A toy importer that supplies retail chains needs a foldable camera quadcopter for beginners. The chains reopen the price every spring and drop a line that costs more than last year's, so the aircraft must start cheap and leave room for savings. Buyers carry it in a bag, unfold it, fly it in a room or a calm garden from a handset or phone on 2.4 GHz, and watch live pictures on the phone.

Beginners fly into things. A propeller that strikes something must give way, and a blocked one must not burn anything out. The flyer must be able to see from a distance which end is the front. The battery must come out without tools, must not go in upside down, and must charge away from the aircraft. The aircraft carries nothing but its camera.

The maker is a toy moulder. Its moulds open in one straight pull, without slides. Its line works by hand with screwdrivers and small presses, and cannot shim or fit pieces individually.

| Target or limit | Value |
|---|---|
| Yearly volume | 100,000 |
| Factory cost, without handset | US$18 at most |
| Flying mass | 135 g |
| Battery supply | 3.7 V |
| Mean power in flight | 21 W |
| Flight on one charge | 0.12 h (about 7 minutes) |
| Inside of the carrying case, propellers fitted | 170 × 170 × 80 mm |
| Camera tilt, set by hand | level to 40° down |
| Charging | any 5 V lead with a micro-USB B plug |
| Fall onto a wooden floor | 1 m, and it still flies |
| Surroundings | dry, 5 to 35 °C |

---

**Lifting it on 21 W**

At 135 g each of four rotors lifts 34 g, or 0.33 N. The cheapest drive is a small propeller straight on a brushed motor. With 70 mm propellers the air must move at √(0.33 / (2 × 1.2 × 0.00385)) = 6.0 m/s. That is 2.0 W of ideal power, or about 4 W at the shaft if moulded blades are half as good as ideal. Four take 16 W, and motors of 70 % efficiency make it 23 W. That is over the limit before the camera is switched on.

Ideal power falls as the diameter grows, so I go to 143 mm. I size the drive for 39 g a rotor, because light toys tend to come out heavy. That needs 1.2 W ideal and 2.4 W at the shaft, which at 4,400 rpm is 5.3 mN·m. An 8.5 × 20 mm coreless motor of 14,000 rpm per volt gives 0.68 mN·m per ampere. Driving directly it would need 7.8 A, more than the 7.4 A it passes when blocked (3.7 V / 0.5 Ω). Brushless motors could drive directly, but each needs a three-phase controller, and US$18 doesn't stretch to four.

So I gear the brushed motor down, 9 teeth to 56, a ratio of 6.2. Hover then takes about 1.5 A a motor, at 27,400 / 14,000 + 1.5 × 0.5 = 2.7 V. At 5,600 rpm and 2.4 A the same sum gives 3.7 V, which is all there is. Lift rises with speed squared to 63 g a rotor, 253 g in all.

In hover the motors draw 4 × 1.5 × 2.7 / 3.7 = 4.4 A from the cell, and the electronics 0.4 A. I plan for 5.5 A to cover switching losses, which is 20 W. Flying for 0.12 h uses 0.66 Ah, so an 800 mAh cell keeps a sixth in reserve. Its 25 C rating allows 20 A against a peak of 10.5 A.

**Four arms in one case**

The rotors stand 197 mm apart across and 160 mm along. Even without blades, a rigid frame would be 226 mm wide, so the arms must fold. The front arms swing back and the rear ones forward, all about upright hinges. A folded front pod comes to rest over the rear hinge. With all arms at one height the two would collide, so the front arms sit 13 mm higher. The pod's underside, at 28 mm, then clears the top of the rear lug, at 26.9 mm.

Each blade turns on its own post in the hub. It opens by spin, gives way when it strikes something, and lies beside its partner for packing. The hub posts are 0.2 mm taller than the blades' eyes, so a tight screw can't lock a blade. Folded, with blades stowed, the aircraft measures about 147 × 154 × 72 mm. The front arms must go in first.

**A rotor that sets its own play**

The obvious rotor is a steel shaft with gear and hub pressed on. The last pressing would happen inside the arm, against a gauge, and this line can't do that. Instead the shaft is headed from aluminium wire with a collar at its foot. The acetal gear is pressed down to the collar on the bench, and the shaft slides up through two 3 × 6 × 2.5 ball bearings. The propeller hub drops over two flats, and an M1.6 screw draws it onto the shaft's end. The lengths alone leave 0.3 mm of end play. Lift passes from hub plate to screw, shaft, collar and gear hub, and into the lower bearing's inner ring. Steel would weigh 0.25 cm³ × 7.85 = 2.0 g a shaft against 0.7 g, about 5 g more on the aircraft.

The motor stands 9.75 mm from the rotor shaft, gripped by six crush ribs. Wash from the propeller enters by slots in the pod's cap, passes the motor, and leaves by two vents in the arm's cover. Dry use lets me leave all this unsealed.

**Hinges with wires through them**

Each arm turns on a hollow 6.8 mm post of the lower shell. A pin of the upper shell fills the post's top 6.2 mm, and a screw from below ties the two, so the post is held at both ends. Full lift at 88 mm gives 0.62 × 88 = 55 N·mm. Even if the root carried all of it, that is 55 / 28 mm³ = 2.0 MPa, small for ABS. Falls are the real load.

An acetal ring under each knuckle carries a sprung tooth that clicks past a cam near each end of travel. I estimate 10 N/mm for the spring. Lifted 0.5 mm on a 60° flank at 6.4 mm radius, it holds 5 × 1.73 × 6.4 = 55 mN·m before friction. The rotor's reaction is 9 mN·m at most.

The motor leads pass the hinge sleeve on the side away from the fold, so folding wraps them round it at 5.1 mm radius. That draws 5.1 × 1.99 rad = 10 mm from a slack loop in the body.

**Body, battery and camera**

At 100,000 a year, US$10,000 of tooling adds ten cents to the first year's pieces, so almost everything is moulded. Shells, arms and covers are ABS. Lenses and light strips are PC, pinions nylon, and blades PP, which bends where a stiffer plastic might snap. Straight-pull moulds shape the layout: arms are hollow from below and closed by covers, the body's parting line steps round arms and camera, and the camera's pins drop into saddles that are open at the top.

The battery slides in at the tail and is held by a sprung latch in the floor of its case. Its two lower edges are chamfered to pass gussets in the bay; upside down, its square edges meet them. Its own board is to charge the cell at 0.4 A from micro-USB; the model's 0.6 A would be quicker, but a fifth more than a 0.5 A supply gives.

A servo for the camera would cost money and mass, and the brief asks only for tilt by hand. Two foam washers, squeezed from 2 to 1.4 mm, hold the drum where it is set. The Wi-Fi board and the camera module are bought. Headlights and lit strips sit at the front only, so the flyer can read the heading. The 31 mm aerial is a quarter wave at 2.4 GHz.

Each motor has its own transistor and current shunt. The processor holds each motor to 2.5 A, but that limit can't tell it which one is blocked. On a fresh cell of 4.2 V a turning motor reaches it too, at full throttle, and stopping there would drop the aircraft. A blocked one on less than 2.5 × 0.5 = 1.25 V never reaches it, and would go on heating. So the processor is to count a motor as blocked when it draws over 1 A per volt it is given, at any throttle, and to stop all four after half a second of that. A turning one draws 2.4 / 3.7 = 0.65 A per volt at full throttle, a blocked one 1 / 0.5 = 2, and still 1 / 0.7 = 1.4 if heat and leads bring it to 0.7 Ω. The motor plugs are rated for 3 A.

**Building and mending it**

The lower shell takes headlights, light board, camera, Wi-Fi board, battery plug, tray and flight board. Detent rings drop on the posts, finished arms follow, and their leads are plugged in. The upper shell, already carrying panel and button, closes the body. Hinge screws, legs, propellers and battery come last.

A propeller comes off with one screw. A motor's leads run to the flight board, so changing a motor means opening the body.

**Where it stands**

The thinner walls, the charger's 0.4 A and the rule of 1 A per volt for a blocked motor aren't yet in the model that follows, and they hold up its release.

- Flying mass: missed. I estimate 155 g against 135 g, to be weighed, mostly through shells and arms. Full lift is then 1.6 times the weight. Shells and arms must shed 20 g, by thinner walls first. Whether walls now 1.0 to 1.4 mm thick can give that much and still fill in the mould has to be worked out piece by piece, and it may cost strength in the 1 m fall.
- Supply: met, one 3.7 V cell.
- Mean power: 20 W by calculation at the heavier mass, to be tested.
- Flight time: 0.12 h by calculation, to be tested.
- Case: met, 147 × 154 × 72 mm in 170 × 170 × 80 mm.
- Camera tilt: met, 10° up to 45° down, where level to 40° down is asked.
- Charging: micro-USB B on the pack. Set to 0.4 A, the charger draws at most 0.4 × 1.1 = 0.44 A with a tolerance of a tenth, which a 0.5 A supply can give; to be tested on such supplies. A charge takes up to half as long again as at 0.6 A.
- Battery: met, it comes out by hand and is refused upside down: the gussets stand 1.8 mm high at its square edges, and it can rise only 0.35 mm.
- Struck or blocked propeller, and telling front from rear at a distance: to be tested.
- Control from handset or phone, and live pictures: to be tested together, since both radios share 2.4 GHz.
- Fall of 1 m: to be tested. I'll watch the hinge posts and the 0.45 mm of metal between the shaft's thread and its flats.
- 5 to 35 °C: to be tested, motors first.
- Volume: moulding and heading suit 100,000 a year.
- Cost: not costed. Pieces and assembly must be priced against the US$18 before release. Brushed motors, hand tilt, slide-free moulds and the self-setting rotor serve it.

I accept some weak spots. There are 47 screws, which is where next year's saving should start. The four motor plugs are alike, so each motor must be run before the body is closed. An open arm has about 1° of free play between stop and cam. Folded, the aircraft rests on its tail, because all its feet then lie forward.

design.py (build123d, millimetres) builds the pieces and their assembly, and ends with product, the parts list, where each made piece names the folder of its shop programs. Its other words: bodies: what moves as one, the first standing still; joins: how the copies of a body hold; joints: a tree, each at 0 in the pose drawn; stops: copies that meet at the end of a range; couples: gears, screws, belts and cables; cables: drawn only; order: each copy with the way it comes from, and how far; show: about six seconds of the product at work; bends: pressed aside as the other moves; limbs: a latch, tab or flap that bends as part of its piece; yearly: how many are made in a year; spec: the ratings, loads, sizes and flows of such a product; drives: what moves each axis; balances: it walks, flies, swims or balances; tolerances: datums, sizes and fits that matter, by piece. Part 1 of 2:

FILE: design.py
"""Folding camera quadcopter. The nose points to -y; the aircraft's left is +x."""

from functools import cache
from math import acos, cos, degrees, pi, radians, sin, tan

from build123d import *


ADD, CUT, KEEP = Mode.ADD, Mode.SUBTRACT, Mode.INTERSECT
SIDES = (1, -1)

# Mouldings
WALL, THIN, STOUT = 1.2, 1.0, 1.4  # stout: the lower shell's sides, and ribs that bear
DRAFT, RIB_DRAFT = 1.0, 0.6
PANEL_WALL = 1.1
PRESS, CRUSH = 0.04, 0.09  # interference of press fits, and of ribs that are crushed
PINION_BAND = [-0.05, 0.02]  # of its bore, which so always grips the motor's shaft
PLAY, GLUE = 0.1, 0.05

# Thread-forming screws: thread, pilot, clearance hole, head, head's height, recess for the head, boss
SMALL = dict(d=1.4, pilot=1.1, clear=1.6, head=2.7, high=1.16, recess=3.0, boss=3.1)
LARGE = dict(d=1.7, pilot=1.35, clear=1.9, head=3.2, high=1.41, recess=3.6, boss=3.6)
MACHINE = dict(d=1.6, pilot=1.25, clear=1.8, head=3.2, high=1.3, recess=3.5)  # ISO 7045 M1.6, and its tap drill
SINK = 1.2  # depth of a small screw's recess

# Skeleton; the sweep is the open arm's angle from the x axis
FRONT_PIVOT, FRONT_SWEEP, FRONT_LENGTH, FRONT_Z, FRONT_FOLD = (23.9, -33.4), -32, 88, 28, 111.6
REAR_PIVOT, REAR_SWEEP, REAR_LENGTH, REAR_Z, REAR_FOLD = (41.3, 47), 30, 66, 15, 114

# Arm; heights count from its underside, x from the rotor outward
POD_D, POD_H = 28, 17.7
BLOCK_END, BLOCK_W = 26, 13.2
BEAM_W, BEAM_H = 11.2, 10.6
KNUCKLE_D, SLEEVE_D, POST_D = 14.4, 8.8, 6.8
DECK_Z, DECK_END = 4.8, 20.5  # floor between gear chamber and motor well
LEDGE = 0.6  # on which the cover lies
BLOCK_SCREW, BEAM_SCREW = 18, 14  # from the rotor; from the pivot
SOCKET_TOP, TUBE_TOP, TUBE_D = 13, 28, 8.7
WIRE_GATE, FRONT_GATE_H, REAR_GATE_H = 80, 7.5, 3.6  # half angle and heights of the knuckles' openings
VENT, VENT_X, VENT_PITCH = (13, 2), 28.5, 4  # outlets of the motor's cooling air
STRIP_ANGLE, STRIP_H, STRIP_PROUD, STRIP_CORNER = 60, 5, 0.8, 0.8
POD_LAMP_X, POD_LAMP_Z = 9, 11.5
FOOT_ROOT, FOOT_TIP = (7.9, 9, 13, 3.6), (8.4, 6.6, 10.4, 2.6)  # x, length, width, corner radius
FOOT_SCREW_R, FOOT_SCREW_ANGLE = 11, 54  # one each side of a rear foot
RING_T, RING_SPAN, BUMP, BUMP_R = 1.4, 85, 0.5, 6.4  # detent
GROOVE, FLANK, CAM_ANGLE = 0.55, 60, 7.5  # its track; a cam stands so many degrees before each stop

# Pod cap
CAP_D, CAP_KNEE, CAP_TOP, CAP_TOP_D = 27.4, 26.4, 31.2, 18.8
DISH, DISH_D, DISH_FLOOR_D = 1.5, 17.4, 16  # the top is sunk inside a rim
NECK_D, NECK_TOP, BULGE_D, BULGE_TOP = 7.5, 34.5, 10.8, 27
SLOT_W, SLOT_FROM, SLOT_TO = 4.4, 7.4, 12.4
SPIGOTS = (-115, -40, 40, 115)

# Drive
MODULE, PINION_TEETH, GEAR_TEETH, SHIFT, BACKLASH, DEDENDUM = 0.3, 9, 56, 0.3, 0.08, 1.35
CENTRES = MODULE * (PINION_TEETH + GEAR_TEETH) / 2
RATIO = GEAR_TEETH / PINION_TEETH
MOTOR_D, MOTOR_L, MOTOR_SHAFT = 8.5, 20, 1.0  # 8520 coreless motor
MOTOR_Z = DECK_Z + THIN
BEARING_BORE, BEARING_D, BEARING_W, INNER_RING_D = 3, 6, 2.5, 3.9  # MR63
RACE_W, RACE_DEPTH = 0.8, 0.2  # the balls' groove in the inner ring
SLIP = 0.04  # the headed shaft slides through its bearings
SHAFT_D, SHAFT_Z, SHAFT_L, END_PLAY = BEARING_BORE - SLIP, 1.5, 36, 0.3
SHAFT_TOP = SHAFT_Z + SHAFT_L
COLLAR_D, COLLAR_T, GEAR_SEAT_D = 4.4, 0.5, 3.2
FLATS, FLATS_L, TAP_L, DRILL_L = 2.5, 4.5, 3.5, 4.5
GEAR_HUB_D, THRUST_D = 5.2, 4.2  # gear and hub bear on the bearings' inner rings only
GEAR_Z, GEAR_W, PINION_W = 2.2, 2.0, 3.0

# Propeller
PIVOT_R, HUB_W, STEM_D, PIVOT_D = 7.8, 8.2, 5.0, 3.0
HUB_Z, HUB_T, HUB_GAP, HUB_TOP = 37, 1.6, 3.0, 44
EYE_D, WEB_L = 7.2, 3.6
EYE_Z = HUB_Z + HUB_T + HUB_GAP / 2
PLATE_Z = HUB_Z + HUB_T + HUB_GAP
BLADE_L, BLADE_EDGE = 63.5, 0.8  # the edges are as thin as PP fills
# along the blade; leading edge y, z; trailing edge y, z; thickness; camber
BLADE = [(2.2, 2.4, EYE_Z, -2.4, EYE_Z, 2.2, 0),
         (5.6, 2.9, 40.7, -4.4, 39.2, 1.8, 0.1),
         (14.3, 3.3, 41.0, -13.9, 34.0, 1.4, 1.1),
         (58, 3.2, 40.6, -7.2, 38.5, 1.0, 0.5),
         (65, 3.1, 40.4, -6.1, 38.9, 1.0, 0.4)]

# Body
SEAM, NOSE_SEAM, BELLY, OVER = 25.7, 34.5, 10.5, 52  # OVER lies above the whole body
NOSE, TAIL, WAIST, WAIST_FROM = -65, 63, 22.7, -9
HEAD_PLAN = [(17.3, NOSE), (20.8, -58.3), (32, -49.6), (32.6, -12.6), (WAIST - 0.4, WAIST_FROM)]
STOP_WALL = (19.3, -27)  # front end of the wall against which a front arm folds
STOP_END = (22, -12.1)
TUB_PLAN = [(18.4, -33), (WAIST, WAIST_FROM), (WAIST, 57), (17.5, TAIL)]
CHIN = [(NOSE, 29.8), (-42, SEAM - 1.2)]  # y, z of the head's underside
RAMP = [(-29, SEAM - 1.2), (-21, BELLY)]  # down to the battery bay
EAVE = FRONT_Z + BEAM_H + PLAY
# y, crease x, crease z, z at the outer side
HEAD_ROOF = [(-67, 17.2, 44.9, 38.0), (-48, 17.3, 46.6, 39.1), (-28, 17.5, 47.7, 39.2), (-7, 17.6, 47.9, 39.2)]
PANEL_ROOF = [(-26, 17.3, 48.3, 46.0), (-8, 16.0, 48.8, 45.9), (14, 14.8, 47.0, 43.6), (34, 14.0, 42.9, 39.3), (51, 13.4, 37.9, 34.4)]
PANEL_PLAN = [(17.4, -24.2), (21.1, -9.8), (19.1, 44.5), (13.8, 49.5)]
PANEL_MID = 40  # the height at which the plan holds
PANEL_SEAT = [(-24, 42.3), (47, 33)]  # y, z of the deck under the panel
PANEL_SCREWS = [(16, -6), (-16, -6), (0, 36)]
# y, x at the seam, x and z of the knee, x and z of the top, factor on the wall
SPINE = [(WAIST_FROM - 0.6, WAIST, 22.0, 41.5, 15, 46, 1), (44.5, WAIST, 19.5, 34.2, 14, 38.3, 1),
         (57, WAIST, 15.2, 33.6, 12.8, 36.5, 1.25), (TAIL + 0.5, 17.1, 13.6, 33, 12.1, 35.6, 1.3)]
SPINE_LEDGE = (2.2, 3.8)  # heights over the seam between which the side steps in
TAB_X, TAB_W, TAB_END = 9.8, 3.5, 68
LUG_W, LUG_T, LUG_SCREW, LUG_BOTTOM = 22, 1.2, 18.2, 11.8
LUG_FLOOR, LUG_SEAT = REAR_Z - RING_T, SEAM - 0.3
POST_PIN, POST_GRIP, POST_WEB = 4.2, 6.2, 1.2  # the upper shell's boss that steadies a hinge post, and its depth there
LAMP_X, LAMP_Z, LENS_D = 25.5, 35.6, 4.4
BEZEL_W, BEZEL_H, BEZEL_FRONT, BEZEL_BACK = 8.2, 8.4, -59.7, -50.4
LEG_X, LEG_Y, LEG_W, LEG_L, LEG_TAPER, TENON = 24.3, -34.8, 5.8, 12.4, 1.8, 5
LEG_TOP = SEAM - 1.2
LEG_EAR, LEG_EAR_W, LEG_EAR_T = 9.7, 5, 1.2
CAMERA_Y, CAMERA_Z, DRUM_D, DRUM_W, PIN_D = -59, 30.3, 12.6, 16, 3
WASHER_D, WASHER_T, WASHER_SEAT = 9.2, 2, DRUM_W / 2 - 1.2
DRUM_BORE, BARREL_D, BARREL_END, SENSOR, SENSOR_Y = 10.4, 7.4, 8, 8, (-3.1, 0.9)
CAMERA_BAY, CAMERA_BACK = DRUM_W / 2 + 0.2, CAMERA_Y + 6.6
CAMERA_STOPS, STOP_R = (8, 97), 8.1  # the ribs' working faces, from the top toward the back
CHEEK = [(11, 25.5), (13.3, 30.5)]  # x, z
ARCH_W, ARCH_H = 10.8, 3.5
BUTTON_Y, BUTTON_D, BUTTON_TOP, BUTTON_SEAT, BUTTON_TRAVEL, BUTTON_LIFT = -12, 10, 48.75, 46.4, 0.25, 0.3
BUTTON_T, GUIDE_D, GUIDE_BORE = 1.3, 4.7, 2.7  # its crown, and the sleeve round its stem
MARKS, MARK_D = [-1.3 + 5.4 * k for k in range(4)], 1.6

# Battery and boards
BAY, BAY_TOP, TRAY_FRONT = 14.6, 24.6, -19.5
FLOOR = BELLY + WALL
CELL_Z = FLOOR + 0.05 + THIN
PACK_W, PACK_FRONT, PACK_BACK, PACK_TOP = 28.8, -14, 71, 24.3
PACK_KEY, PACK_LEAD, MOUTH_LEAD = 2, 0.8, 0.75  # chamfers: along the pack's lower edges, round its nose, and round the bay's mouth
GRIPS, GRIP_PITCH = 3, 2.2
CELL, CELL_Y, CELL_PLAY = (25, 46, 8.5), 1, 0.5  # a pouch of 44, and 2 for its protection circuit
CELL_PAD, BAROMETER_PAD = (16, 20, 3), (6, 6, 3)
LATCH_W, LATCH_ROOT, LATCH_Y, BARB, LATCH_PLAY = 11, 47, 60, 0.8, 0.4
PACK_BOARD, PACK_BOARD_Y, PACK_BOARD_Z = (26, 13, 0.8), -6.3, 18.3
PACK_SCREWS = [(-10.6, -1.9), (10.6, -1.9)]
PLUG_X, PLUG_W, PLUG_H, PLUG_POLES, PLUG_Z, USB_X = 4.4, 8.6, 6.7, 4, 21.1, -5
PLUG_SEAT_T = 1.8  # the rib under the plug fills the slots of its pillars
BOARD, BOARD_Z = (38, 42, 1.0), 29
BOARD_TOP = BOARD_Z + BOARD[2]
BOARD_SCREWS = [(x, y) for x in (-16.5, 16.5) for y in (-17, 17)]
SWITCH_H, BAROMETER = 5, (-7.5, -3.5)
# places on the flight board, all but the aerial's on its +x half; the motors' sockets are Molex Pico-EZmate 78171, the other headers Molex PicoBlade 53047
MOTOR_SOCKET, LAMP_HEADER, NOSE_HEADER, SUPPLY_PAD, AERIAL_PAD = (11.3, 18), (6, -18), (8.5, -12.6), (2.2, -18.4), (-4.5, 18.6)
PITCH, HEADER_H, MATED_H = 1.25, 4.2, 5.7
SOCKET_PITCH, SOCKET_W, SOCKET_BACK, SOCKET_MOUTH, SOCKET_H = 1.2, 4.2, 2, 2.5, 1.55
WIFI, WIFI_Y, WIFI_Z, WIFI_SCREW = (24, 16, 0.8), -37.5, 29.5, 9.5
LIGHT_BOARD, LIGHT_SLOT_X, LIGHT_PADS = (58.6, 6, 0.8), 14, (-3, -5.5)
LIGHT_Y = BEZEL_BACK + 0.05
POLES, POLE_TAB = [PLUG_X + side * PLUG_POLES / 2 for side in SIDES], (7, 9)  # x of plus and minus; the socket's solder tabs, from its mouth
THERMISTOR_PAD, CHARGE_LAMP = (-1.3, -6.6), (-1.6, -1.7)


# ---------------------------------------------------------------- outlines and plain features

def polar(r, angle, about=(0, 0)):
    return about[0] + r * cos(radians(angle)), about[1] + r * sin(radians(angle))


def level(line, at):
    """The height of a straight line, given by two points, at a place along it."""
    (a, u), (b, v) = line
    return u + (v - u) * (at - a) / (b - a)


def lean(high, draft=RIB_DRAFT):
    return high * tan(radians(draft))


def rect(x0, x1, y0, y1):
    return [(x0, y0), (x1, y0), (x1, y1), (x0, y1)]


def around(x, y, wide, long):
    return rect(x - wide / 2, x + wide / 2, y - long / 2, y + long / 2)


def flip(points, side):
    return [(side * x, y) for x, y in points]


def both(half):
    return [*half, *flip(half, -1)[::-1]]


def inset(points, by):
    """The polygon with every edge moved inward."""
    pairs = list(zip(points, points[1:] + points[:1]))
    turn = 1 if sum(a[0] * b[1] - b[0] * a[1] for a, b in pairs) > 0 else -1
    normals = [Vector(a[1] - b[1], b[0] - a[0]).normalized() * turn for a, b in pairs]
    moves = [(m + n) * (by / (1 + m.dot(n))) for m, n in zip(normals[-1:] + normals, normals)]
    return [(x + m.X, y + m.Y) for (x, y), m in zip(points, moves)]


def block(points, z0, z1, draft=RIB_DRAFT, at=None):
    """A polygon extruded from z0 to z1 and narrowing that way. It has its true size at z0, or at the height given."""
    slope = tan(radians(draft)) * (1 if z1 > z0 else -1)
    ends = [[(x, y, z) for x, y in inset(points, slope * (z - (z0 if at is None else at)))] for z in (z0, z1)]
    return Solid.make_loft([Wire.make_polygon(end) for end in ends], ruled=True)


def peg(at, d, z0, z1, draft=RIB_DRAFT):
    """A round boss or core pin from z0 to z1, narrowing that way."""
    base, high = Plane((*at, z0), x_dir=(1, 0, 0), z_dir=(0, 0, z1 - z0)), abs(z1 - z0)
    if not draft:
        return Solid.make_cylinder(d / 2, high, base)
    return Solid.make_cone(d / 2, d / 2 - high * tan(radians(draft)), high, base)


def across(profile, half):
    """A side profile (y, z) extruded to both sides."""
    return Solid.extrude(Face(Wire.make_polygon([(-half, y, z) for y, z in profile])), (2 * half, 0, 0))


def along(profile, y0, y1):
    """A cross profile (x, z) extruded lengthwise."""
    return Solid.extrude(Face(Wire.make_polygon([(x, y0, z) for x, z in profile])), (0, y1 - y0, 0))


def turned(profile, at=(0, 0)):
    """A profile (r, z) revolved about an upright axis."""
    face = Face(Wire.make_polygon([(at[0] + r, at[1], z) for r, z in profile]))
    return Solid.revolve(face, 360, Axis((*at, 0), (0, 0, 1)))


def fan(r, first, last, about=(0, 0)):
    """A polygon that covers a sector."""
    return [about, *(polar(r, first + (last - first) * k / 4, about) for k in range(5))]


def pilot(at, screw, z0, z1):
    """The blind hole for a thread-forming screw, with its lead-in."""
    r, way, taper = screw["pilot"] / 2, 1 if z1 > z0 else -1, lean(abs(z1 - z0) / 2)
    return turned([(0, z0), (r + 0.2, z0), (r + taper, z0 + 0.3 * way), (r - taper, z1), (0, z1)], at)


def recess(at, screw, face, seat, through):
    """Room for a screw's head from the face to the seat, and its clearance hole."""
    big, small = screw["recess"] / 2, screw["clear"] / 2
    mouth = big + abs(seat - face) * tan(radians(RIB_DRAFT))
    return turned([(0, face), (mouth, face), (big, seat), (small, seat), (small, through), (0, through)], at)


def roof(rows, half, sunk=0.0):
    """The smooth faceted top: flat between two creases, and sloping from there to the sides."""
    halves = [(y, [(half, 15), (half, low - 1.12 * sunk), (x - 0.23 * sunk, top - sunk)]) for y, x, top, low in rows]
    return Solid.make_loft([Wire.make_polygon([(x, y, z) for x, z in both(points)]) for y, points in halves])


# ---------------------------------------------------------------- arms

def cover_screws_at(length):
    return [(-BLOCK_SCREW, 0), (BEAM_SCREW - length, 0)]


FOOT_SCREWS = [polar(FOOT_SCREW_R, side * FOOT_SCREW_ANGLE) for side in SIDES]


def arm_hollow(length, gate):
    """What the core takes out of an arm from below: gear chamber, wire channel and knuckle."""
    half, pivot = BEAM_W / 2 - THIN, (-length, 0)
    return [peg((0, 0), POD_D - 2 * THIN, 0, THIN, DRAFT),
            peg((0, 0), POD_D - 2 * (THIN + LEDGE), 0, DECK_Z, DRAFT),
            block(rect(THIN - BLOCK_END, -5, THIN - BLOCK_W / 2, BLOCK_W / 2 - THIN), 0, DECK_Z, DRAFT),
            block(rect(-length, -DECK_END, -half, half), 0, BEAM_H - THIN, DRAFT),
            peg(pivot, KNUCKLE_D - 2 * THIN, 0, BEAM_H - THIN, DRAFT),
            block(fan(9, 180 - WIRE_GATE, 180 + WIRE_GATE, pivot), 0, gate, DRAFT),
            block(rect(-length - 9, -length + 0.8, -9, 9), 0, BUMP + 0.2, 0)]


def arm_bores(length):
    """The core's pins: hinge sleeve, lower bearing seat, and the pinion's way through the deck."""
    seat, bore, top = (BEARING_D - PRESS) / 2, BEARING_D / 2 - 0.35, DECK_Z + BEARING_W
    sleeve = POST_D / 2 + 0.05
    return [turned([(0, 0), (sleeve + 0.25, 0), (sleeve, 0.3), (sleeve - BEAM_H * tan(radians(RIB_DRAFT)), BEAM_H), (0, BEAM_H)], (-length, 0)),
            turned([(0, DECK_Z), (seat + 0.2, DECK_Z), (seat, DECK_Z + 0.3), (seat, top), (bore, top), (bore - 0.2, 16), (0, 16)]),
            peg((-CENTRES, 0), 4.4, DECK_Z, MOTOR_Z, 0)]


def strip_notch(less=0):
    notch = block(inset(fan(18, -STRIP_ANGLE, STRIP_ANGLE), less), POD_H, POD_H - STRIP_H, DRAFT)
    ends = notch.edges().group_by(Axis.Z)[0].sort_by(SortBy.LENGTH)[-2:]
    return notch.fillet(STRIP_CORNER, ends)


def arm(length, gate, front):
    pivot, motor, rim = (-length, 0), (-CENTRES, 0), POD_H * tan(radians(DRAFT)) + THIN
    cup = SINK + THIN
    box = block(rect(-BLOCK_END, 0, -BLOCK_W / 2, BLOCK_W / 2), 0, POD_H, DRAFT)
    beam = block(rect(-length, 2 - BLOCK_END, -BEAM_W / 2, BEAM_W / 2), 0, BEAM_H, DRAFT)
    with BuildPart() as part:
        add(peg((0, 0), POD_D, 0, POD_H, DRAFT))
        add(box.fillet(0.5, [e for e in box.edges() if e.bounding_box().size.Z > 1]))
        add(beam.fillet(0.5, beam.edges().filter_by(Axis.X).group_by(Axis.Z)[-1]))
        add(peg(pivot, KNUCKLE_D, 0, BEAM_H, DRAFT))
        upright = [e for e in part.edges() if e.bounding_box().size.Z > POD_H - 0.1 and abs(e.center().Y) > 1]
        fillet([e for e in upright if e.center().X > -POD_D / 2], 1.5)
        add(arm_hollow(length, gate), mode=CUT)
        # motor well, open to the top
        add(peg((0, 0), POD_D - 2 * rim, POD_H, MOTOR_Z, DRAFT), mode=CUT)
        add(block(rect(rim - BLOCK_END, -5, rim - BLOCK_W / 2, BLOCK_W / 2 - rim), POD_H, MOTOR_Z, 0.8), mode=CUT)
        if front:
            add(strip_notch(), mode=CUT)
            # two cheeks carry the lamp's flange, and its leads pass between them
            for side in SIDES:
                add(block(around(POD_LAMP_X, side * 2.2, THIN + 0.1, 1.4), MOTOR_Z, POD_LAMP_Z + 2.5))
            add(peg((POD_LAMP_X, 0), 3.8 + GLUE, POD_LAMP_Z, POD_H, 0), mode=CUT)
        else:  # two bosses, tied to the wall, hold the cover beside the foot
            add([peg(at, SMALL["boss"] + 0.1, DECK_Z, THIN) for at in FOOT_SCREWS])
            with Locations(*(Rot(0, 0, side * FOOT_SCREW_ANGLE) for side in SIDES)):
                add(block(rect(FOOT_SCREW_R, POD_D / 2 - THIN, -1.4, 1.4), DECK_Z, THIN))
            add([pilot(at, SMALL, THIN, DECK_Z) for at in FOOT_SCREWS], mode=CUT)
        # bearing tube and motor socket, tied by a web; two ribs brace the tube
        add(peg((0, 0), TUBE_D, MOTOR_Z, TUBE_TOP, DRAFT))
        add(peg(motor, MOTOR_D + 2 * THIN + 0.3, MOTOR_Z, SOCKET_TOP, DRAFT))
        add(block(rect(-CENTRES - 3.8, -CENTRES + 0.4, 0.7 - BLOCK_W / 2, BLOCK_W / 2 - 0.7), MOTOR_Z, SOCKET_TOP, DRAFT))
        add(block(rect(-CENTRES, 0, -1.6, 1.6), MOTOR_Z, SOCKET_TOP))
        # a rib on the tube, and the cap's bulge across from it, keep the can from tilting
        add(block(rect(MOTOR_D / 2 - CENTRES, 0, -0.65, 0.65), SOCKET_TOP, MOTOR_Z + MOTOR_L - 3, 0.5))
        for side in SIDES:
            add(block(rect(-0.55, 0.55, side * 3, side * (POD_D / 2 - 0.8)), MOTOR_Z, MOTOR_Z + 4))
        bore = (MOTOR_D - CRUSH) / 2
        add(peg(motor, MOTOR_D + 0.35, SOCKET_TOP, MOTOR_Z, DRAFT), mode=CUT)
        with Locations(motor), PolarLocations(bore + 0.1, 6, 30):  # six ribs grip the can
            add(block(around(0, 0, 0.6, 0.75), MOTOR_Z, SOCKET_TOP - 0.4, DRAFT))
        add(turned([(0, MOTOR_Z), (bore, MOTOR_Z), (bore, SOCKET_TOP - 1), (bore + 0.15, SOCKET_TOP - 0.4), (0, SOCKET_TOP - 0.4)], motor), mode=CUT)
        seat, bore, floor = (BEARING_D - PRESS) / 2, BEARING_D / 2 - 0.35, TUBE_TOP - BEARING_W
        add(turned([(0, TUBE_TOP), (seat + 0.15, TUBE_TOP), (seat, TUBE_TOP - 0.3), (seat, floor), (bore, floor), (bore - 0.2, 16), (0, 16)]), mode=CUT)
        # hinge sleeve with a web into the beam, and the bosses for cap and cover
        add(peg(pivot, SLEEVE_D + 0.2, BEAM_H - THIN, 0))
        add(block(rect(-length, BEAM_SCREW - length, -0.58, 0.58), BEAM_H - THIN, cup + 0.4))
        add(peg((-BLOCK_SCREW, 0), SMALL["boss"] + 0.35, MOTOR_Z, POD_H - cup, DRAFT))
        add(peg((-BLOCK_SCREW, 0), SMALL["boss"], DECK_Z, cup))
        add(peg((BEAM_SCREW - length, 0), SMALL["boss"] + 0.1, BEAM_H - THIN, cup))
        add(arm_bores(length), mode=CUT)
        add([pilot(at, SMALL, cup, cup + 4.2) for at in cover_screws_at(length)], mode=CUT)
        add(pilot((-BLOCK_SCREW, 0), SMALL, POD_H - cup, POD_H - cup - 6), mode=CUT)
    return part.part


def make_front_arm():
    return arm(FRONT_LENGTH, FRONT_GATE_H, front=True)


def make_rear_arm():
    return arm(REAR_LENGTH, REAR_GATE_H, front=False)


def arm_cover(length, foot):
    """Closes gear chamber and wire channel from below; on a rear arm it carries the foot.
    The propeller's wash enters by the cap's slots, passes the motor and the block, and leaves by the two vents."""
    gap = THIN + PLAY
    screws = cover_screws_at(length)
    with BuildPart() as part:
        with BuildSketch():
            Circle(POD_D / 2 - gap)
            Polygon(*rect(gap - BLOCK_END, 0, gap - BLOCK_W / 2, BLOCK_W / 2 - gap), align=None)
            Polygon(*rect(KNUCKLE_D / 2 + 0.3 - length, 0, gap - BEAM_W / 2, BEAM_W / 2 - gap), align=None)
            with Locations((-VENT_X, 0)), GridLocations(0, VENT_PITCH, 1, 2):
                SlotOverall(*VENT, mode=CUT)
            if foot:
                with Locations(*FOOT_SCREWS):
                    Circle(SMALL["clear"] / 2, mode=CUT)
        extrude(amount=THIN)
        add([peg(at, SMALL["recess"] + 2 * THIN, THIN, SINK + THIN) for at in screws])
        add([recess(at, SMALL, 0, SINK, SINK + THIN) for at in screws], mode=CUT)
        if foot:
            for less, mode in ((0, ADD), (THIN, CUT)):
                for z, (x, long, wide, r) in ((less, FOOT_ROOT), (less - REAR_Z, FOOT_TIP)):
                    with BuildSketch(Plane.XY.offset(z)):
                        with Locations((x, 0)):
                            RectangleRounded(long - 2 * less, wide - 2 * less, r - less)
                loft(mode=mode)
                if not less:
                    fillet(part.edges().group_by(Axis.Z)[0], 1.2)
    return part.part


def make_front_cover():
    return arm_cover(FRONT_LENGTH, foot=False)


def make_rear_cover():
    return arm_cover(REAR_LENGTH, foot=True)


def cap_forms(less):
    """The cap's cone and the bulge over the motor, outside or so much inside."""
    r, knee, floor = CAP_D / 2 - less, CAP_KNEE - 0.38 * less, CAP_TOP - DISH - less
    taper = lean(CAP_KNEE - POD_H, DRAFT)
    slope = [(knee, r - taper), (CAP_TOP - less, CAP_TOP_D / 2 - 0.45 * less)]
    crown = [(level(slope, floor), floor)] if less else [(CAP_TOP_D / 2, CAP_TOP), (DISH_D / 2, CAP_TOP), (DISH_FLOOR_D / 2, floor)]
    cone = turned([(0, POD_H), (r, POD_H), (r - taper, knee), *crown, (0, floor)])
    r, top = BULGE_D / 2 - less, BULGE_TOP - less
    return [cone, turned([(0, POD_H), (r, POD_H), (r - taper, top - 0.9 + 0.8 * less), (r - 1.1 + 0.8 * less, top), (0, top)], (-CENTRES, 0))]


def neck_bore():
    return peg((0, 0), STEM_D + 0.6, CAP_TOP - DISH - THIN, NECK_TOP)


def make_pod_cap():
    """Slotted cap, with the lid of the block as its tab."""
    inner = POD_H * tan(radians(DRAFT)) + THIN + PLAY
    screw, half = (-BLOCK_SCREW, 0), BLOCK_W / 2 - inner
    with BuildPart() as part:
        add(cap_forms(0))
        add(peg((0, 0), NECK_D + 0.05, CAP_TOP - DISH, NECK_TOP, DRAFT))
        add(cap_forms(THIN), mode=CUT)
        with BuildSketch(Plane.XY.offset(POD_H - THIN)):
            Polygon(*rect(inner - BLOCK_END, -CENTRES, -half, half), align=None)
            Circle(CAP_D / 2 - THIN, mode=CUT)
            with Locations((-CENTRES, 0)):
                Circle(BULGE_D / 2 - THIN, mode=CUT)
        extrude(amount=THIN)
        add(peg(screw, SMALL["recess"] + 2 * THIN, POD_H - THIN, POD_H - SINK - THIN))
        add(recess(screw, SMALL, POD_H, POD_H - SINK, POD_H - SINK - THIN), mode=CUT)
        # four ribs run on as spigots into the pod
        r = POD_D / 2 - inner
        with Locations(*(Rot(0, 0, angle) for angle in SPIGOTS)):
            add(block(rect(r - THIN, r + 0.25, -0.7, 0.7), CAP_KNEE + 0.6, POD_H, 0.5, at=POD_H))
            add(block(rect(r - THIN, r, -0.7, 0.7), POD_H, POD_H - 1.5, 0))
        add(neck_bore(), mode=CUT)
        with BuildSketch(Plane.XY.offset(CAP_KNEE - 1)):
            with PolarLocations((SLOT_FROM + SLOT_TO) / 2, 4):
                RectangleRounded(SLOT_TO - SLOT_FROM, SLOT_W, 0.8)
        extrude(amount=CAP_TOP - CAP_KNEE + 1, mode=CUT)
    return part.part


def make_pod_strip():
    """Milky light cover; its ears lie behind the pod's wall."""
    inner, outer, low = CAP_D / 2 - THIN, CAP_D / 2 + STRIP_PROUD, POD_H - STRIP_H
    with BuildPart() as part:
        add(turned([(inner - 0.25, POD_H - 1.6), (inner, POD_H - 1.6), (inner, POD_H), (outer, POD_H), (outer - lean(STRIP_H), low), (inner - 0.2, low)]))
        add(strip_notch(0.06), mode=KEEP)
        for side in SIDES:
            ear = turned([(inner - 1.2, POD_H - 1.6), (inner - 0.14, POD_H - 1.6), (inner - 0.14, low + 0.9), (inner - 1.2, low + 0.9)])
            add(ear & block(fan(18, side * (STRIP_ANGLE - 8), side * (STRIP_ANGLE + 6)), POD_H, low, 0))
    return part.part


def tooth(root, tip, wide):
    """The detent's tooth or cam, on the -x side of a hinge."""
    base = 0.2 + abs(tip - root) / tan(radians(FLANK))
    return across([(-base, root), (-0.2, tip), (0.2, tip), (base, root)], wide / 2).moved(Location((-BUMP_R, 0)))


def make_detent_ring():
    """Thrust washer under a knuckle. A slot frees half of its rim as a spring of 10 N/mm, whose tooth takes about 70 mN m to pass a cam."""
    bore, half = POST_D / 2 + 0.03, BEAM_W / 2 - THIN - 0.02
    with BuildPart() as part:
        with BuildSketch(Plane.XY.offset(-RING_T)):
            Circle(KNUCKLE_D / 2)
            with BuildLine() as slot:
                CenterArc((0, 0), BUMP_R - 1.3, 180 - RING_SPAN, 2 * RING_SPAN)
            SlotArc(slot.line.edge(), 1.0, mode=CUT)
        extrude(amount=RING_T)
        add(turned([(0, -RING_T), (bore + 0.35, -RING_T), (bore, 0.35 - RING_T), (bore, 0), (0, 0)]), mode=CUT)
        add(tooth(-RING_T, -RING_T - BUMP, 1.4))
        # the key fills the beam's channel, and leads it in
        add(across(both([(half, 0), (half, 0.8), (half - 0.4, 1.3)]), 0.5).moved(Location((5, 0))))
    return part.part


# ---------------------------------------------------------------- drive

def gear_outline(teeth, shift, addendum=1.0):
    """Involute teeth of 20 degrees, the first on +x."""
    pitch, angle = MODULE * teeth / 2, radians(20)
    base, root, tip = pitch * cos(angle), pitch - (DEDENDUM - shift) * MODULE, pitch + (addendum + shift) * MODULE
    involute = lambda r: tan(a := acos(min(base / r, 1))) - a
    middle = (MODULE * (pi / 2 + 2 * shift * tan(angle)) - BACKLASH / 2) / (2 * pitch) + involute(pitch)
    half = lambda r: degrees(middle - involute(r))
    start = max(base, root)
    radii, edges = (start, (start + tip) / 2, tip), []
    for k in range(teeth):
        at, step = 360 * k / teeth, 360 / teeth
        for side in SIDES:
            edges.append(Edge.make_three_point_arc(*(polar(r, at + side * half(r)) for r in radii)))
            if start > root:
                edges.append(Edge.make_line(polar(root, at + side * half(start)), polar(start, at + side * half(start))))
        edges.append(Edge.make_line(polar(tip, at - half(tip)), polar(tip, at + half(tip))))
        edges.append(Edge.make_line(polar(root, at + half(start)), polar(root, at + step - half(start))))
    return Face(Wire(edges))


def make_main_gear():
    """Pressed over the shaft's knurl until it meets the collar, which carries the lift into it."""
    bore, hub, low, top = (GEAR_SEAT_D - PRESS) / 2, GEAR_HUB_D / 2, SHAFT_Z + COLLAR_T, DECK_Z - END_PLAY / 2
    with BuildPart() as part:
        with BuildSketch(Plane.XY.offset(GEAR_Z)):
            add(gear_outline(GEAR_TEETH, -SHIFT), rotation=180 / GEAR_TEETH)
        extrude(amount=GEAR_W)
        for z in (GEAR_Z, GEAR_Z + GEAR_W - 0.5):  # web in the middle
            add(turned(rect(hub, 7, z, z + 0.5)), mode=CUT)
        add(turned([(0, low), (hub, low), (hub, GEAR_Z + GEAR_W), (THRUST_D / 2, top), (0, top)]))
        add(turned([(0, low), (bore + 0.2, low), (bore, GEAR_Z), (bore, top), (0, top)]), mode=CUT)
    return part.part


def make_pinion():
    with BuildPart() as part:
        with BuildSketch(Plane.XY.offset(SHAFT_Z + 0.2)):
            add(gear_outline(PINION_TEETH, SHIFT, 0.85))
            Circle((MOTOR_SHAFT - PRESS) / 2, mode=CUT)
        extrude(amount=PINION_W)
    return part.part


def shaft_profile():
    r, collar, seat, shoulder, step = SHAFT_D / 2, COLLAR_D / 2, GEAR_SEAT_D / 2, SHAFT_Z + COLLAR_T, DECK_Z - 0.5
    return [(0, SHAFT_Z), (collar, SHAFT_Z), (collar, shoulder), (seat, shoulder), (seat, step), (r, step + 0.3), (r, SHAFT_TOP - 0.3), (r - 0.25, SHAFT_TOP), (0, SHAFT_TOP)]


def make_rotor_shaft():
    """A collar and a knurl hold the gear; two flats drive the hub, and the propeller's middle screw goes into the top."""
    with BuildPart() as part:
        with BuildSketch(Plane.XZ):
            Polygon(*shaft_profile(), align=None)
        revolve(axis=Axis.Z)
        with BuildSketch(Plane.XY.offset(SHAFT_TOP)):
            with GridLocations(FLATS + SHAFT_D, 0, 2, 1):
                Rectangle(SHAFT_D, SHAFT_D)
        extrude(amount=-FLATS_L, mode=CUT)
        with Locations((0, 0, SHAFT_TOP)):
            Hole(MACHINE["d"] / 2, TAP_L)
            Hole(MACHINE["pilot"] / 2, DRILL_L)
    return part.part


def make_motor():
    with BuildPart() as part:
        add(peg((0, 0), MOTOR_D, 0, MOTOR_L, 0))
        chamfer(part.edges().filter_by(GeomType.CIRCLE), 0.25)
        add([peg((0, 0), MOTOR_SHAFT + 0.04, 0, MOTOR_L - 2, 0), peg((0, 0), 6.6, 1.5, 15.5, 0)], mode=CUT)
    return part.part


def make_armature():
    with BuildPart() as part:
        add([peg((0, 0), MOTOR_SHAFT, SHAFT_Z - MOTOR_Z, MOTOR_L - 2.05, 0), peg((0, 0), 6.2, 1.55, 15.45, 0)])
    return part.part


def raceway(r):
    middle = BEARING_W / 2
    return [(r, middle + RACE_W / 2), (r - RACE_DEPTH, middle + RACE_W / 4), (r - RACE_DEPTH, middle - RACE_W / 4), (r, middle - RACE_W / 2)]


def make_bearing_outer():
    """With its shields, and the balls as one ring that runs in the inner ring's groove."""
    r, land, shield = BEARING_D / 2, BEARING_D / 2 - 0.4, INNER_RING_D / 2 + 0.03
    with BuildPart() as part:
        add(turned([(shield, 0.2), (land, 0.2), (land, 0), (r, 0), (r, BEARING_W), (land, BEARING_W), (land, BEARING_W - 0.2), (shield, BEARING_W - 0.2), *raceway(shield)]))
    return part.part


def make_bearing_inner():
    bore, r = BEARING_BORE / 2, INNER_RING_D / 2
    with BuildPart() as part:
        add(turned([(r, 0), (bore, 0), (bore, BEARING_W), (r, BEARING_W), *raceway(r)]))
    return part.part


# ---------------------------------------------------------------- propeller

PIVOTS = [(-PIVOT_R, 0), (PIVOT_R, 0)]


def make_hub():
    """Its posts stand 0.2 higher than the blades' eyes, so the screws cannot lock them.
    It slides over the shaft's flats, and the middle screw draws the floor of its bore onto the shaft's end, which sets the end play."""
    foot, bore, top, step = TUBE_TOP + END_PLAY / 2, SHAFT_D / 2 + 0.025, HUB_Z + HUB_T, SHAFT_TOP - FLATS_L + 0.2
    flat = FLATS / 2 + 0.025
    with BuildPart() as part:
        with BuildSketch(Plane.XY.offset(HUB_Z)):
            SlotCenterToCenter(2 * PIVOT_R, HUB_W)
        extrude(amount=HUB_T)
        chamfer(part.edges().group_by(Axis.Z)[0], 0.4)
        add(turned([(0, foot), (THRUST_D / 2, foot), (STEM_D / 2 - 0.1, foot + 0.6), (STEM_D / 2, HUB_Z - 1.2), (STEM_D / 2 + 0.7, HUB_Z), (0, HUB_Z)]))
        add([peg(at, PIVOT_D, top, PLATE_Z, 0.5) for at in PIVOTS])
        add([peg((0, 0), WEB_L, top, PLATE_Z, DRAFT), block(around(0, 0, 1.6, HUB_W - 0.6), top, PLATE_Z, DRAFT)])
        socket = turned([(0, foot), (bore + 0.15, foot), (bore, foot + 0.3), (bore, SHAFT_TOP), (0, SHAFT_TOP)])
        add(socket & along(both([(2, foot), (2, step - 0.2), (flat, step + 0.6), (flat, SHAFT_TOP)]), -2, 2), mode=CUT)
        add(peg((0, 0), MACHINE["clear"], SHAFT_TOP, PLATE_Z, 0), mode=CUT)
        add([pilot(at, SMALL, PLATE_Z, PLATE_Z - 3.3) for at in PIVOTS], mode=CUT)
    return part.part


def make_hub_plate():
    with BuildPart() as part:
        with BuildSketch(Plane.XY.offset(PLATE_Z)):
            SlotCenterToCenter(2 * PIVOT_R, HUB_W)
        extrude(amount=HUB_TOP - PLATE_Z)
        chamfer(part.edges().group_by(Axis.Z)[-1], 0.2)
        # a sunk field leaves the rim, and three rings on a spine
        with BuildSketch(Plane.XY.offset(HUB_TOP)):
            SlotCenterToCenter(2 * PIVOT_R, HUB_W - 1.8)
            Rectangle(2 * PIVOT_R, 1.2, mode=CUT)
            Circle(2.4, mode=CUT)
            with Locations(*PIVOTS):
                Circle(2.2, mode=CUT)
        extrude(amount=-0.7, mode=CUT)
        add([recess(at, SMALL, HUB_TOP, HUB_TOP - SINK, PLATE_Z) for at in PIVOTS], mode=CUT)
        add(recess((0, 0), MACHINE, HUB_TOP, HUB_TOP - SINK, PLATE_Z), mode=CUT)
    return part.part


def blade_line(row, above, hand):
    """Three points of an arc over the chord: the upper face (1), the camber line (0) or the lower face (-1)."""
    x, y0, z0, y1, z1, thick, camber = row
    edge = above * BLADE_EDGE / 2
    return [(x, hand * y0, z0 + edge), (x, hand * (y0 + y1) / 2, (z0 + z1) / 2 + camber + 0.01 + above * thick / 2), (x, hand * y1, z1 + edge)]


def blade(hand):
    """For a rotor that turns anticlockwise from above (1) or clockwise (-1)."""
    def section(row):
        over, under = blade_line(row, 1, hand), blade_line(row, -1, hand)
        return Wire([Edge.make_three_point_arc(*over), Edge.make_line(over[2], under[2]),
                     Edge.make_spline([Vector(p) for p in under[::-1]]), Edge.make_line(under[0], over[0])])

    with BuildPart() as part:
        add(Solid.make_loft([section(row) for row in BLADE], ruled=True))
        with BuildSketch(Plane.XY.offset(HUB_Z - 5)):  # rounded tip
            with BuildLine():
                tip = Spline((BLADE_L - 6, hand * 3.8), (BLADE_L - 1.8, hand * 2.2), (BLADE_L, hand * -0.6), (BLADE_L - 0.7, hand * -4.2), (BLADE_L - 2.8, hand * -7.6))
                Polyline(tip @ 1, (BLADE_L + 3, hand * -9), (BLADE_L + 3, hand * 6), tip @ 0)
            make_face()
        extrude(amount=15, dir=(0, 0, 1), mode=CUT)
        low, high = HUB_Z + HUB_T + PLAY, PLATE_Z - PLAY
        add(peg((0, 0), EYE_D, low, high, 0))
        add(peg((0, 0), PIVOT_D + 0.2, low, high, 0), mode=CUT)
    return part.part


def make_blade_ccw():
    return blade(1)


def make_blade_cw():
    return blade(-1)


# ---------------------------------------------------------------- shells

def hinge_place(pivot, heading, side, z=0):
    """A hinge's frame: x along the open arm."""
    return Location((side * pivot[0], pivot[1], z), (0, 0, heading if side > 0 else 180 - heading))


def behind_front_arms():
    """The plan of all that lies behind the front faces of the open front arms."""
    start = polar(BEAM_W / 2 + 0.03, FRONT_SWEEP - 90, FRONT_PIVOT)
    end = polar(40, FRONT_SWEEP, start)
    return both([start, end, (end[0], WAIST_FROM + 2)])


def rear_swing(side):
    """The plan of what a rear arm sweeps in its lug; its two edges are the stops."""
    half, folded = BEAM_W / 2 + 0.03, REAR_SWEEP - REAR_FOLD
    a, b = polar(half, REAR_SWEEP + 90, REAR_PIVOT), polar(half, folded - 90, REAR_PIVOT)
    return flip([polar(24, REAR_SWEEP, a), a, b, polar(24, folded, b), polar(36, REAR_SWEEP - REAR_FOLD / 2, REAR_PIVOT)], side)


@cache
def lug(side, less, z0, z1, draft=DRAFT):
    """A rear lug's outline, so much smaller, from z0 to z1; it reaches into the body's wall."""
    reach = 36
    with BuildPart() as part:
        with BuildSketch(Plane(hinge_place(REAR_PIVOT, REAR_SWEEP, side, z0))):
            with Locations((-reach / 2, 0)):
                SlotCenterToCenter(reach, LUG_W - 2 * less)
        extrude(amount=z1 - z0, taper=draft)
        add(block(flip(rect(WAIST - 3, 70, 0, 80), side), 0, 40, 0), mode=KEEP)
    return part.part


def over_chin(lift):
    return across([(NOSE - 5, level(CHIN, NOSE - 5) + lift), (CHIN[1][0], CHIN[1][1] + lift), (0, CHIN[1][1] + lift), (0, 50), (NOSE - 5, 50)], 70)


def head_tray(less):
    """The head of the lower shell, outside or so much inside."""
    return block(inset(both(HEAD_PLAN), less * STOUT / WALL), NOSE_SEAM, 15, DRAFT) & over_chin(less * 1.2 / WALL)


def tub(less):
    """The battery bay of the lower shell, outside or so much inside."""
    shift, top = 1.2 * less, SEAM + 3
    ramp = [(level([(z, y) for y, z in RAMP], z) + shift, z) for z in (top, BELLY + less)]
    return block(inset(both(TUB_PLAN), less * STOUT / WALL), SEAM, 5, DRAFT) & across([*ramp, (70, BELLY + less), (70, top)], 30)


def cheeks(less):
    """The bulge beside the camera, outside or so much inside."""
    (x0, z0), (x1, z1) = CHEEK
    profile = both([(x0 - 0.45 * less, z0 + less), (x1 - 1.1 * less, z1 + 0.5 * less), (x1 - 1.1 * less + 0.1, z1 + 1.5)])
    return along(profile, NOSE - 1, -44) & block(inset(both(HEAD_PLAN), less * STOUT / WALL), NOSE_SEAM, 15, DRAFT)


def bezel_window(side, z0, z1):
    return block(rect(side * LAMP_X - BEZEL_W / 2 - 0.05, side * LAMP_X + BEZEL_W / 2 + 0.05, NOSE, LIGHT_Y + LIGHT_BOARD[2] + 0.1), z0, z1, 0.5, at=z1)


def camera_bay():
    """Open to the front and below; its sill at the back is the camera's upward stop."""
    sill = level(CHIN, CAMERA_BACK) + 1.2
    return [block(rect(-CAMERA_BAY, CAMERA_BAY, NOSE - 2, CAMERA_BACK), SEAM - 2, EAVE, -0.5),
            block(rect(-CAMERA_BAY, CAMERA_BAY, NOSE - 1, CAMERA_BACK + 2), sill, EAVE, -0.5, at=SEAM - 2)]


def battery_mouth():
    """It flares at the sides and below, to lead the pack in."""
    throat, flare = TAIL - MOUTH_LEAD, 2
    sides = block(both([(BAY, TAIL - 4), (BAY, throat), (BAY + flare, throat + flare), (BAY + flare, TAIL + 6)]), SEAM, FLOOR, 0.5, at=FLOOR)
    return [sides, across([(throat, FLOOR), (throat + flare, FLOOR), (throat + flare, FLOOR - flare)], BAY)]


def hinges():
    """Frame, level of the detent's track, and folding angle of each hinge."""
    return ([(hinge_place(FRONT_PIVOT, FRONT_SWEEP, side), FRONT_Z - RING_T, side * FRONT_FOLD) for side in SIDES]
            + [(hinge_place(REAR_PIVOT, REAR_SWEEP, side), LUG_FLOOR, -side * REAR_FOLD) for side in SIDES])


def post_top(track):
    return track + RING_T + BEAM_H + PLAY


def detent_groove(track, fold):
    """Between the cams the tooth runs free in it."""
    first, last = min(fold, 0) + 172, max(fold, 0) + 188
    return turned(rect(BUMP_R - 0.9, BUMP_R + 0.9, track - GROOVE, track)) & block(fan(12, first, last), track, track - 1, 0)


def post_recess(track):
    """The way of a hinge's screw, up the hollow post."""
    floor = post_top(track) - POST_GRIP
    return recess((0, 0), LARGE, track - 3, floor - POST_WEB, floor)


def lug_screw(side):
    return flip([polar(-LUG_SCREW, REAR_SWEEP, REAR_PIVOT)], side)[0]


def leg_screw(side):
    return side * (LEG_X - LEG_EAR), LEG_Y


def leg_plan(less=0):
    return around(0, 0, LEG_W - 2 * less, LEG_L - 2 * less)

def make_lower_shell():
    bezel_foot = LAMP_Z - BEZEL_H / 2
    board_foot = LAMP_Z - LIGHT_BOARD[1] / 2
    with BuildPart() as part:
        add([head_tray(0), cheeks(0)])
        add([head_tray(WALL), cheeks(WALL)], mode=CUT)
        add(block(behind_front_arms(), EAVE, SEAM - 1, at=FRONT_Z) & over_chin(1.2), mode=CUT)
        add(tub(0))
        for side in SIDES:
            add(lug(side, 0, SEAM, LUG_BOTTOM))
            add(lug(side, WALL + 0.2, LUG_BOTTOM, LUG_FLOOR - 1.3) - tub(0), mode=CUT)
            add(lug(side, WALL + 0.1, SEAM, LUG_FLOOR), mode=CUT)
            # a buttress behind each of the arm's two stops
            place = hinge_place(REAR_PIVOT, REAR_SWEEP, side)
            for plan in (rect(3, 11, side * 5, side * 11), rect(-13, -8, side * -7.4, side * -11)):
                add(block(plan, LUG_FLOOR, SEAM).moved(place) & lug(side, 0.6, SEAM, LUG_FLOOR))
            add(peg((0, 0), KNUCKLE_D + 0.9, SEAM, LUG_FLOOR).moved(place), mode=CUT)
            add(block(rear_swing(side), SEAM, LUG_FLOOR, at=REAR_Z), mode=CUT)
        add([tub(WALL), *battery_mouth()], mode=CUT)

        for side in SIDES:
            # camera saddle, and the seats of bezel and light board
            add(block(flip(rect(CAMERA_BAY - 0.5, CAMERA_BAY + WALL + 0.1, NOSE + 0.6, CAMERA_BACK + WALL), side), SEAM - 1, NOSE_SEAM) & (cheeks(0) + head_tray(0)))
            add(bezel_window(side, NOSE_SEAM, bezel_foot), mode=CUT)
            ribs = [block(around(side * LAMP_X, BEZEL_BACK - 2.85, WALL, 3.5), SEAM, bezel_foot),
                    block(around(side * LAMP_X, LIGHT_Y + 0.6, 4, WALL), SEAM, board_foot, at=board_foot),
                    block(around(side * LIGHT_SLOT_X, LIGHT_Y + 0.4, WALL, 3.4), SEAM, NOSE_SEAM, at=NOSE_SEAM)]
            add([rib & head_tray(0.5) for rib in ribs])
            add(block(around(side * LIGHT_SLOT_X, LIGHT_Y + 0.4, 3, LIGHT_BOARD[2] + 0.1), board_foot, NOSE_SEAM, 0), mode=CUT)
            # two tenons for the leg, with the hinge screw's way between them, and the boss for its own screw
            with Locations((side * LEG_X, LEG_Y)):
                add(block(leg_plan(THIN + PLAY / 2), LEG_TOP, LEG_TOP - TENON, LEG_TAPER) - block(around(0, FRONT_PIVOT[1] - LEG_Y, 9, 3.9), LEG_TOP, 0, -RIB_DRAFT))
            add(peg(leg_screw(side), SMALL["boss"] + 0.3, SEAM - 0.2, LEG_TOP + 4.7))
            add(pilot(leg_screw(side), SMALL, LEG_TOP, LEG_TOP + 3.4), mode=CUT)
            # the battery's rails, board posts, and the ribs that locate the upper shell
            add(block(flip(rect(BAY, BAY + STOUT, -18, TAIL - 1), side), FLOOR, FLOOR + 2.6))
            add(block(flip(rect(BAY, BAY + STOUT + 0.2, TAIL - 7, TAIL - 1), side), FLOOR, BAY_TOP, 0.5))
            add(block(flip(rect(BOARD_SCREWS[-1][0], WAIST - 2.3, -17.8, -16.2), side), FLOOR, BAY_TOP - 2, 0.5))
            for y in (-3, 9):
                add(block(flip(rect(BAY + 0.1, WAIST - 0.7, y - 0.8, y + 0.8), side), FLOOR, BAY_TOP - 2, 0.5))
                for x, top in ((WAIST - 0.7, SEAM), (WAIST - WALL - 0.25, SEAM + 1.2)):  # one with the wall up to the seam
                    add(block(flip(rect(WAIST - 3.3, x, y - 0.7, y + 0.7), side), BAY_TOP - 2, top, 0.5))
            add(peg((side * WIFI_SCREW, WIFI_Y + 2), SMALL["boss"], SEAM - 0.2, WIFI_Z))
            add(pilot((side * WIFI_SCREW, WIFI_Y + 2), SMALL, WIFI_Z, SEAM), mode=CUT)
            add(peg(lug_screw(side), SMALL["boss"] + 0.3, LUG_FLOOR, LUG_SEAT - THIN))
            add(pilot(lug_screw(side), SMALL, LUG_SEAT - THIN, SEAM - 8), mode=CUT)
            # a gusset in each lower corner of the mouth refuses a pack that is upside down
            add(along(flip([(BAY - PACK_KEY, FLOOR), (BAY + 0.3, FLOOR), (BAY + 0.3, FLOOR + PACK_KEY + 0.3)], side), TAIL - 6.5, TAIL - 1.2))
        add([peg(at, LARGE["boss"] + 0.2, FLOOR, BAY_TOP) for at in BOARD_SCREWS])
        add([pilot(at, LARGE, BAY_TOP, BAY_TOP - 6) for at in BOARD_SCREWS], mode=CUT)

        # camera bay, and the seats of its pins
        add(camera_bay(), mode=CUT)
        with BuildSketch(Plane.YZ):
            with Locations((CAMERA_Y, CAMERA_Z)):
                Circle((PIN_D + PLAY) / 2)
                Polygon(*both([((PIN_D + PLAY) / 2, 0), (PIN_D / 2 + 0.2, NOSE_SEAM - CAMERA_Z)]), align=None)
        extrude(amount=CAMERA_BAY + WALL + 0.3, both=True, mode=CUT)

        # two slotted pillars take the battery plug's ears, and stop the battery
        for side in SIDES:
            x = PLUG_X + side * (PLUG_W / 2 + 0.1)
            add(block(rect(x + side * 1.4, x + side * 2.8, PACK_FRONT - 4.5, PACK_FRONT - 0.3), BAY_TOP, FLOOR, -0.5))
            for y0, y1 in ((-4.7, -3.3), (-1.55, -0.15)):
                add(block(rect(x, x + side * 2.8, PACK_FRONT + y0, PACK_FRONT + y1), BAY_TOP, FLOOR, -0.5))
        add(block(around(PLUG_X, PACK_FRONT - 2.4, PLUG_W + 3.4, PLUG_SEAT_T), PLUG_Z - PLUG_H / 2, FLOOR, -0.5))

        # hinge posts, with the detent's track and its two cams
        for place, track, fold in hinges():
            top, r, socket = post_top(track), POST_D / 2, (POST_PIN + PLAY) / 2
            with Locations(place):
                if track > SEAM:
                    add(peg((0, 0), KNUCKLE_D, SEAM, track, 0))
                else:
                    add(turned(rect(BUMP_R - 1.4, BUMP_R + 1.4, LUG_BOTTOM, track)))
                add(turned([(0, track), (r + 0.3, track), (r, track + 0.3), (r - lean(top - track), top), (0, top)]))
                add(turned([(0, top), (socket + 0.3, top), (socket, top - 0.3), (socket - lean(POST_GRIP), top - POST_GRIP), (0, top - POST_GRIP)]), mode=CUT)
                add(post_recess(track), mode=CUT)
                add(detent_groove(track, fold), mode=CUT)
            cam = CAM_ANGLE if fold > 0 else -CAM_ANGLE
            with Locations(place * Rot(0, 0, cam), place * Rot(0, 0, fold - cam)):
                add(tooth(track - GROOVE, track, 1.5))

        # vents, and the window of the battery's latch
        with BuildSketch(Plane.XY.offset(BELLY)):
            with Locations((0, 6), (0, 30)), GridLocations(4, 0, 6, 1):
                SlotOverall(19, 2, rotation=90)
            Polygon(*rect(-6.5, 6.5, LATCH_Y - 11, LATCH_Y + LATCH_PLAY), align=None)
        extrude(amount=WALL, mode=CUT)
    return part.part


def head_hood(less):
    """The head of the upper shell, outside or so much inside."""
    return block(inset(both(HEAD_PLAN), less), NOSE_SEAM, OVER, DRAFT) & roof(HEAD_ROOF, 34, less)


def spine(less):
    """Back and tail of the upper shell, outside or so much inside."""
    rows, sections = [(SPINE[0][0] - 3, *SPINE[0][1:])] * bool(less) + SPINE, []
    for y, x, knee_x, knee_z, top_x, top_z, more in rows:
        low, high = (SEAM + z - 0.75 * less for z in SPINE_LEDGE)
        wall = less * more
        half = [(x - wall, SEAM), (x - 0.1 - wall, low), (knee_x + 0.35 - wall, high), (knee_x - wall, knee_z - 0.4 * less), (top_x - 0.45 * wall, top_z - less * 1.03)]
        sections.append(Wire.make_polygon([(x, y, z) for x, z in both(half)]))
    return Solid.make_loft(sections, ruled=True) & block(rect(-40, 40, -40, TAIL - less), SEAM, OVER, 2)


def fin(side):
    """One of the two fins of the tail."""
    top = SPINE[-1][5]
    plan = flip(rect(TAB_X - TAB_W / 2, TAB_X + TAB_W / 2, TAIL - 4, TAB_END), side)
    return block(plan, SEAM, top + 2) & across([(TAIL - 5, 20), (TAB_END + 1, 20), (TAB_END + 1, top - 1), (TAIL - 5, top + 0.9)], 20)


def over_deck(lift):
    return across([(y, level(PANEL_SEAT, y) + lift) for y in (-40, 70)] + [(70, 60), (-40, 60)], 50)


def panel_bed(more):
    """The room that the top panel takes out of the upper shell, or so much more."""
    a, b, c, d = PANEL_PLAN
    plan = [a, (b[0] + 0.35, WAIST_FROM + 0.6), (30, WAIST_FROM + 0.6), (30, level([c, d], 30)), d]
    return block(inset(both(plan), -0.2 - more), OVER, SEAM, 0.5, at=PANEL_MID) & over_deck(-more)


def panel_screw_z(at):
    return round(level(PANEL_SEAT, at[1]) + 0.4, 1)


def arch():
    r = ARCH_H / 2 + ARCH_W ** 2 / (8 * ARCH_H)
    return Solid.make_cylinder(r, 6, Plane((0, NOSE - 3, NOSE_SEAM + ARCH_H - r), z_dir=(0, 1, 0)))


def make_upper_shell():
    with BuildPart() as part:
        add(head_hood(0))
        add(head_hood(WALL) - panel_bed(WALL), mode=CUT)
        add(block(behind_front_arms(), SEAM, EAVE, at=NOSE_SEAM), mode=CUT)
        add([spine(0), *(lug(side, 0, SEAM, SEAM + LUG_T, 12) for side in SIDES)])
        add([fin(side) for side in SIDES])
        add(spine(WALL) - panel_bed(WALL), mode=CUT)
        inner = roof(HEAD_ROOF, 34, WALL / 2)
        for side in SIDES:
            # the wall against which the front arm folds
            face = [STOP_WALL, STOP_END, (STOP_END[0] - 0.2, WAIST_FROM - 0.2)]
            add(block(flip([*face, *((x - STOUT, y) for x, y in face[::-1])], side), OVER, SEAM, 0.5, at=SEAM) & inner)
            add(bezel_window(side, NOSE_SEAM, LAMP_Z + BEZEL_H / 2 + 0.05), mode=CUT)
            # fingers over the camera's pins, and slotted ribs on the light board
            x = side * (CAMERA_BAY + 1.3)
            ribs = [block(around(x, CAMERA_Y, WALL, PIN_D - 0.2), OVER, CAMERA_Z + PIN_D / 2 + PLAY, 0.5, at=CAMERA_Z),
                    block(around(x + side * 1.5, CAMERA_Y, 3, WALL), OVER, NOSE_SEAM + 0.5, 0.5, at=NOSE_SEAM),
                    block(around(side * LIGHT_SLOT_X, LIGHT_Y + 0.4, WALL, 3.4), OVER, LAMP_Z + 1, 0.5, at=LAMP_Z)]
            # a cross of ribs keeps the front knuckle down
            x, y = side * FRONT_PIVOT[0], FRONT_PIVOT[1]
            ribs += [block(around(x, y, *size), OVER, EAVE, 0.5, at=EAVE) for size in ((10, STOUT), (STOUT, 10))]
            add([rib & inner for rib in ribs])
            add(block(around(side * LIGHT_SLOT_X, LIGHT_Y + 0.4, 3, LIGHT_BOARD[2] + 0.1), LAMP_Z, LAMP_Z + LIGHT_BOARD[1] / 2 + 0.05, 0), mode=CUT)
            add(peg(lug_screw(side), SMALL["recess"] + 2 * THIN, SEAM, LUG_SEAT - THIN))
            add(recess(lug_screw(side), SMALL, SEAM + LUG_T, LUG_SEAT, LUG_SEAT - THIN), mode=CUT)
        for place, track, _ in hinges():
            at, top = (place.position.X, place.position.Y), post_top(track)
            r, root, tip = POST_PIN / 2, OVER if track > SEAM else top, top - POST_GRIP
            pin = turned([(0, root), (r + lean(root - top), root), (r - lean(POST_GRIP), tip + 0.3), (r - 0.35, tip), (0, tip)], at)
            add(pin & inner if track > SEAM else pin)
            add(pilot(at, LARGE, top - POST_GRIP, top + (3 if track > SEAM else 0)), mode=CUT)
        add([panel_bed(0), arch()], mode=CUT)
        # the deck's window, and pads for the panel's screws
        with BuildSketch(Plane.XY.offset(BOARD_TOP + 2)):
            with Locations((0, 4.5)):
                RectangleRounded(25, 53, 3)
            with Locations((0, 15)):
                RectangleRounded(33, 32, 3)
            with Locations((0, BUTTON_Y - 6)):
                SlotCenterToCenter(12, GUIDE_D + 0.8, rotation=90, mode=CUT)
        extrude(amount=12, mode=CUT)
        # a sleeve on the deck's tongue guides the button's stem, and keeps the button in the panel
        deck = level(PANEL_SEAT, BUTTON_Y)
        add(peg((0, BUTTON_Y), GUIDE_D, deck - 0.6, BUTTON_TOP - BUTTON_T - 0.6))
        add(peg((0, BUTTON_Y), GUIDE_BORE, deck - 2, OVER, 0), mode=CUT)
        for at in PANEL_SCREWS:
            top = panel_screw_z(at)
            add(peg(at, 4.6, top, top - 1.9, 0))
            add(peg(at, LARGE["clear"], top, top - 1.9, 0), mode=CUT)
    return part.part


def panel_form(less):
    return block(inset(both(PANEL_PLAN), less), SEAM, OVER, RIB_DRAFT, at=PANEL_MID) & roof(PANEL_ROOF, 22, less)


def make_top_panel():
    with BuildPart() as part:
        add(panel_form(0) & over_deck(0))
        add(panel_form(PANEL_WALL), mode=CUT)
        inner = roof(PANEL_ROOF, 22, WALL / 2)
        add(peg((0, BUTTON_Y), BUTTON_D + 2.4, OVER, BUTTON_SEAT, 0) & inner)
        for at in PANEL_SCREWS:
            add(peg(at, LARGE["boss"] + 0.1, OVER, panel_screw_z(at)) & inner)
            add(pilot(at, LARGE, panel_screw_z(at), panel_screw_z(at) + 4.8), mode=CUT)
        add(peg((0, BUTTON_Y), BUTTON_D + 0.3, BOARD_TOP + 10, OVER, 0), mode=CUT)
        add([peg((0, y), MARK_D + 2 * PLAY, BOARD_TOP + 10, OVER, 0) for y in MARKS], mode=CUT)
    return part.part
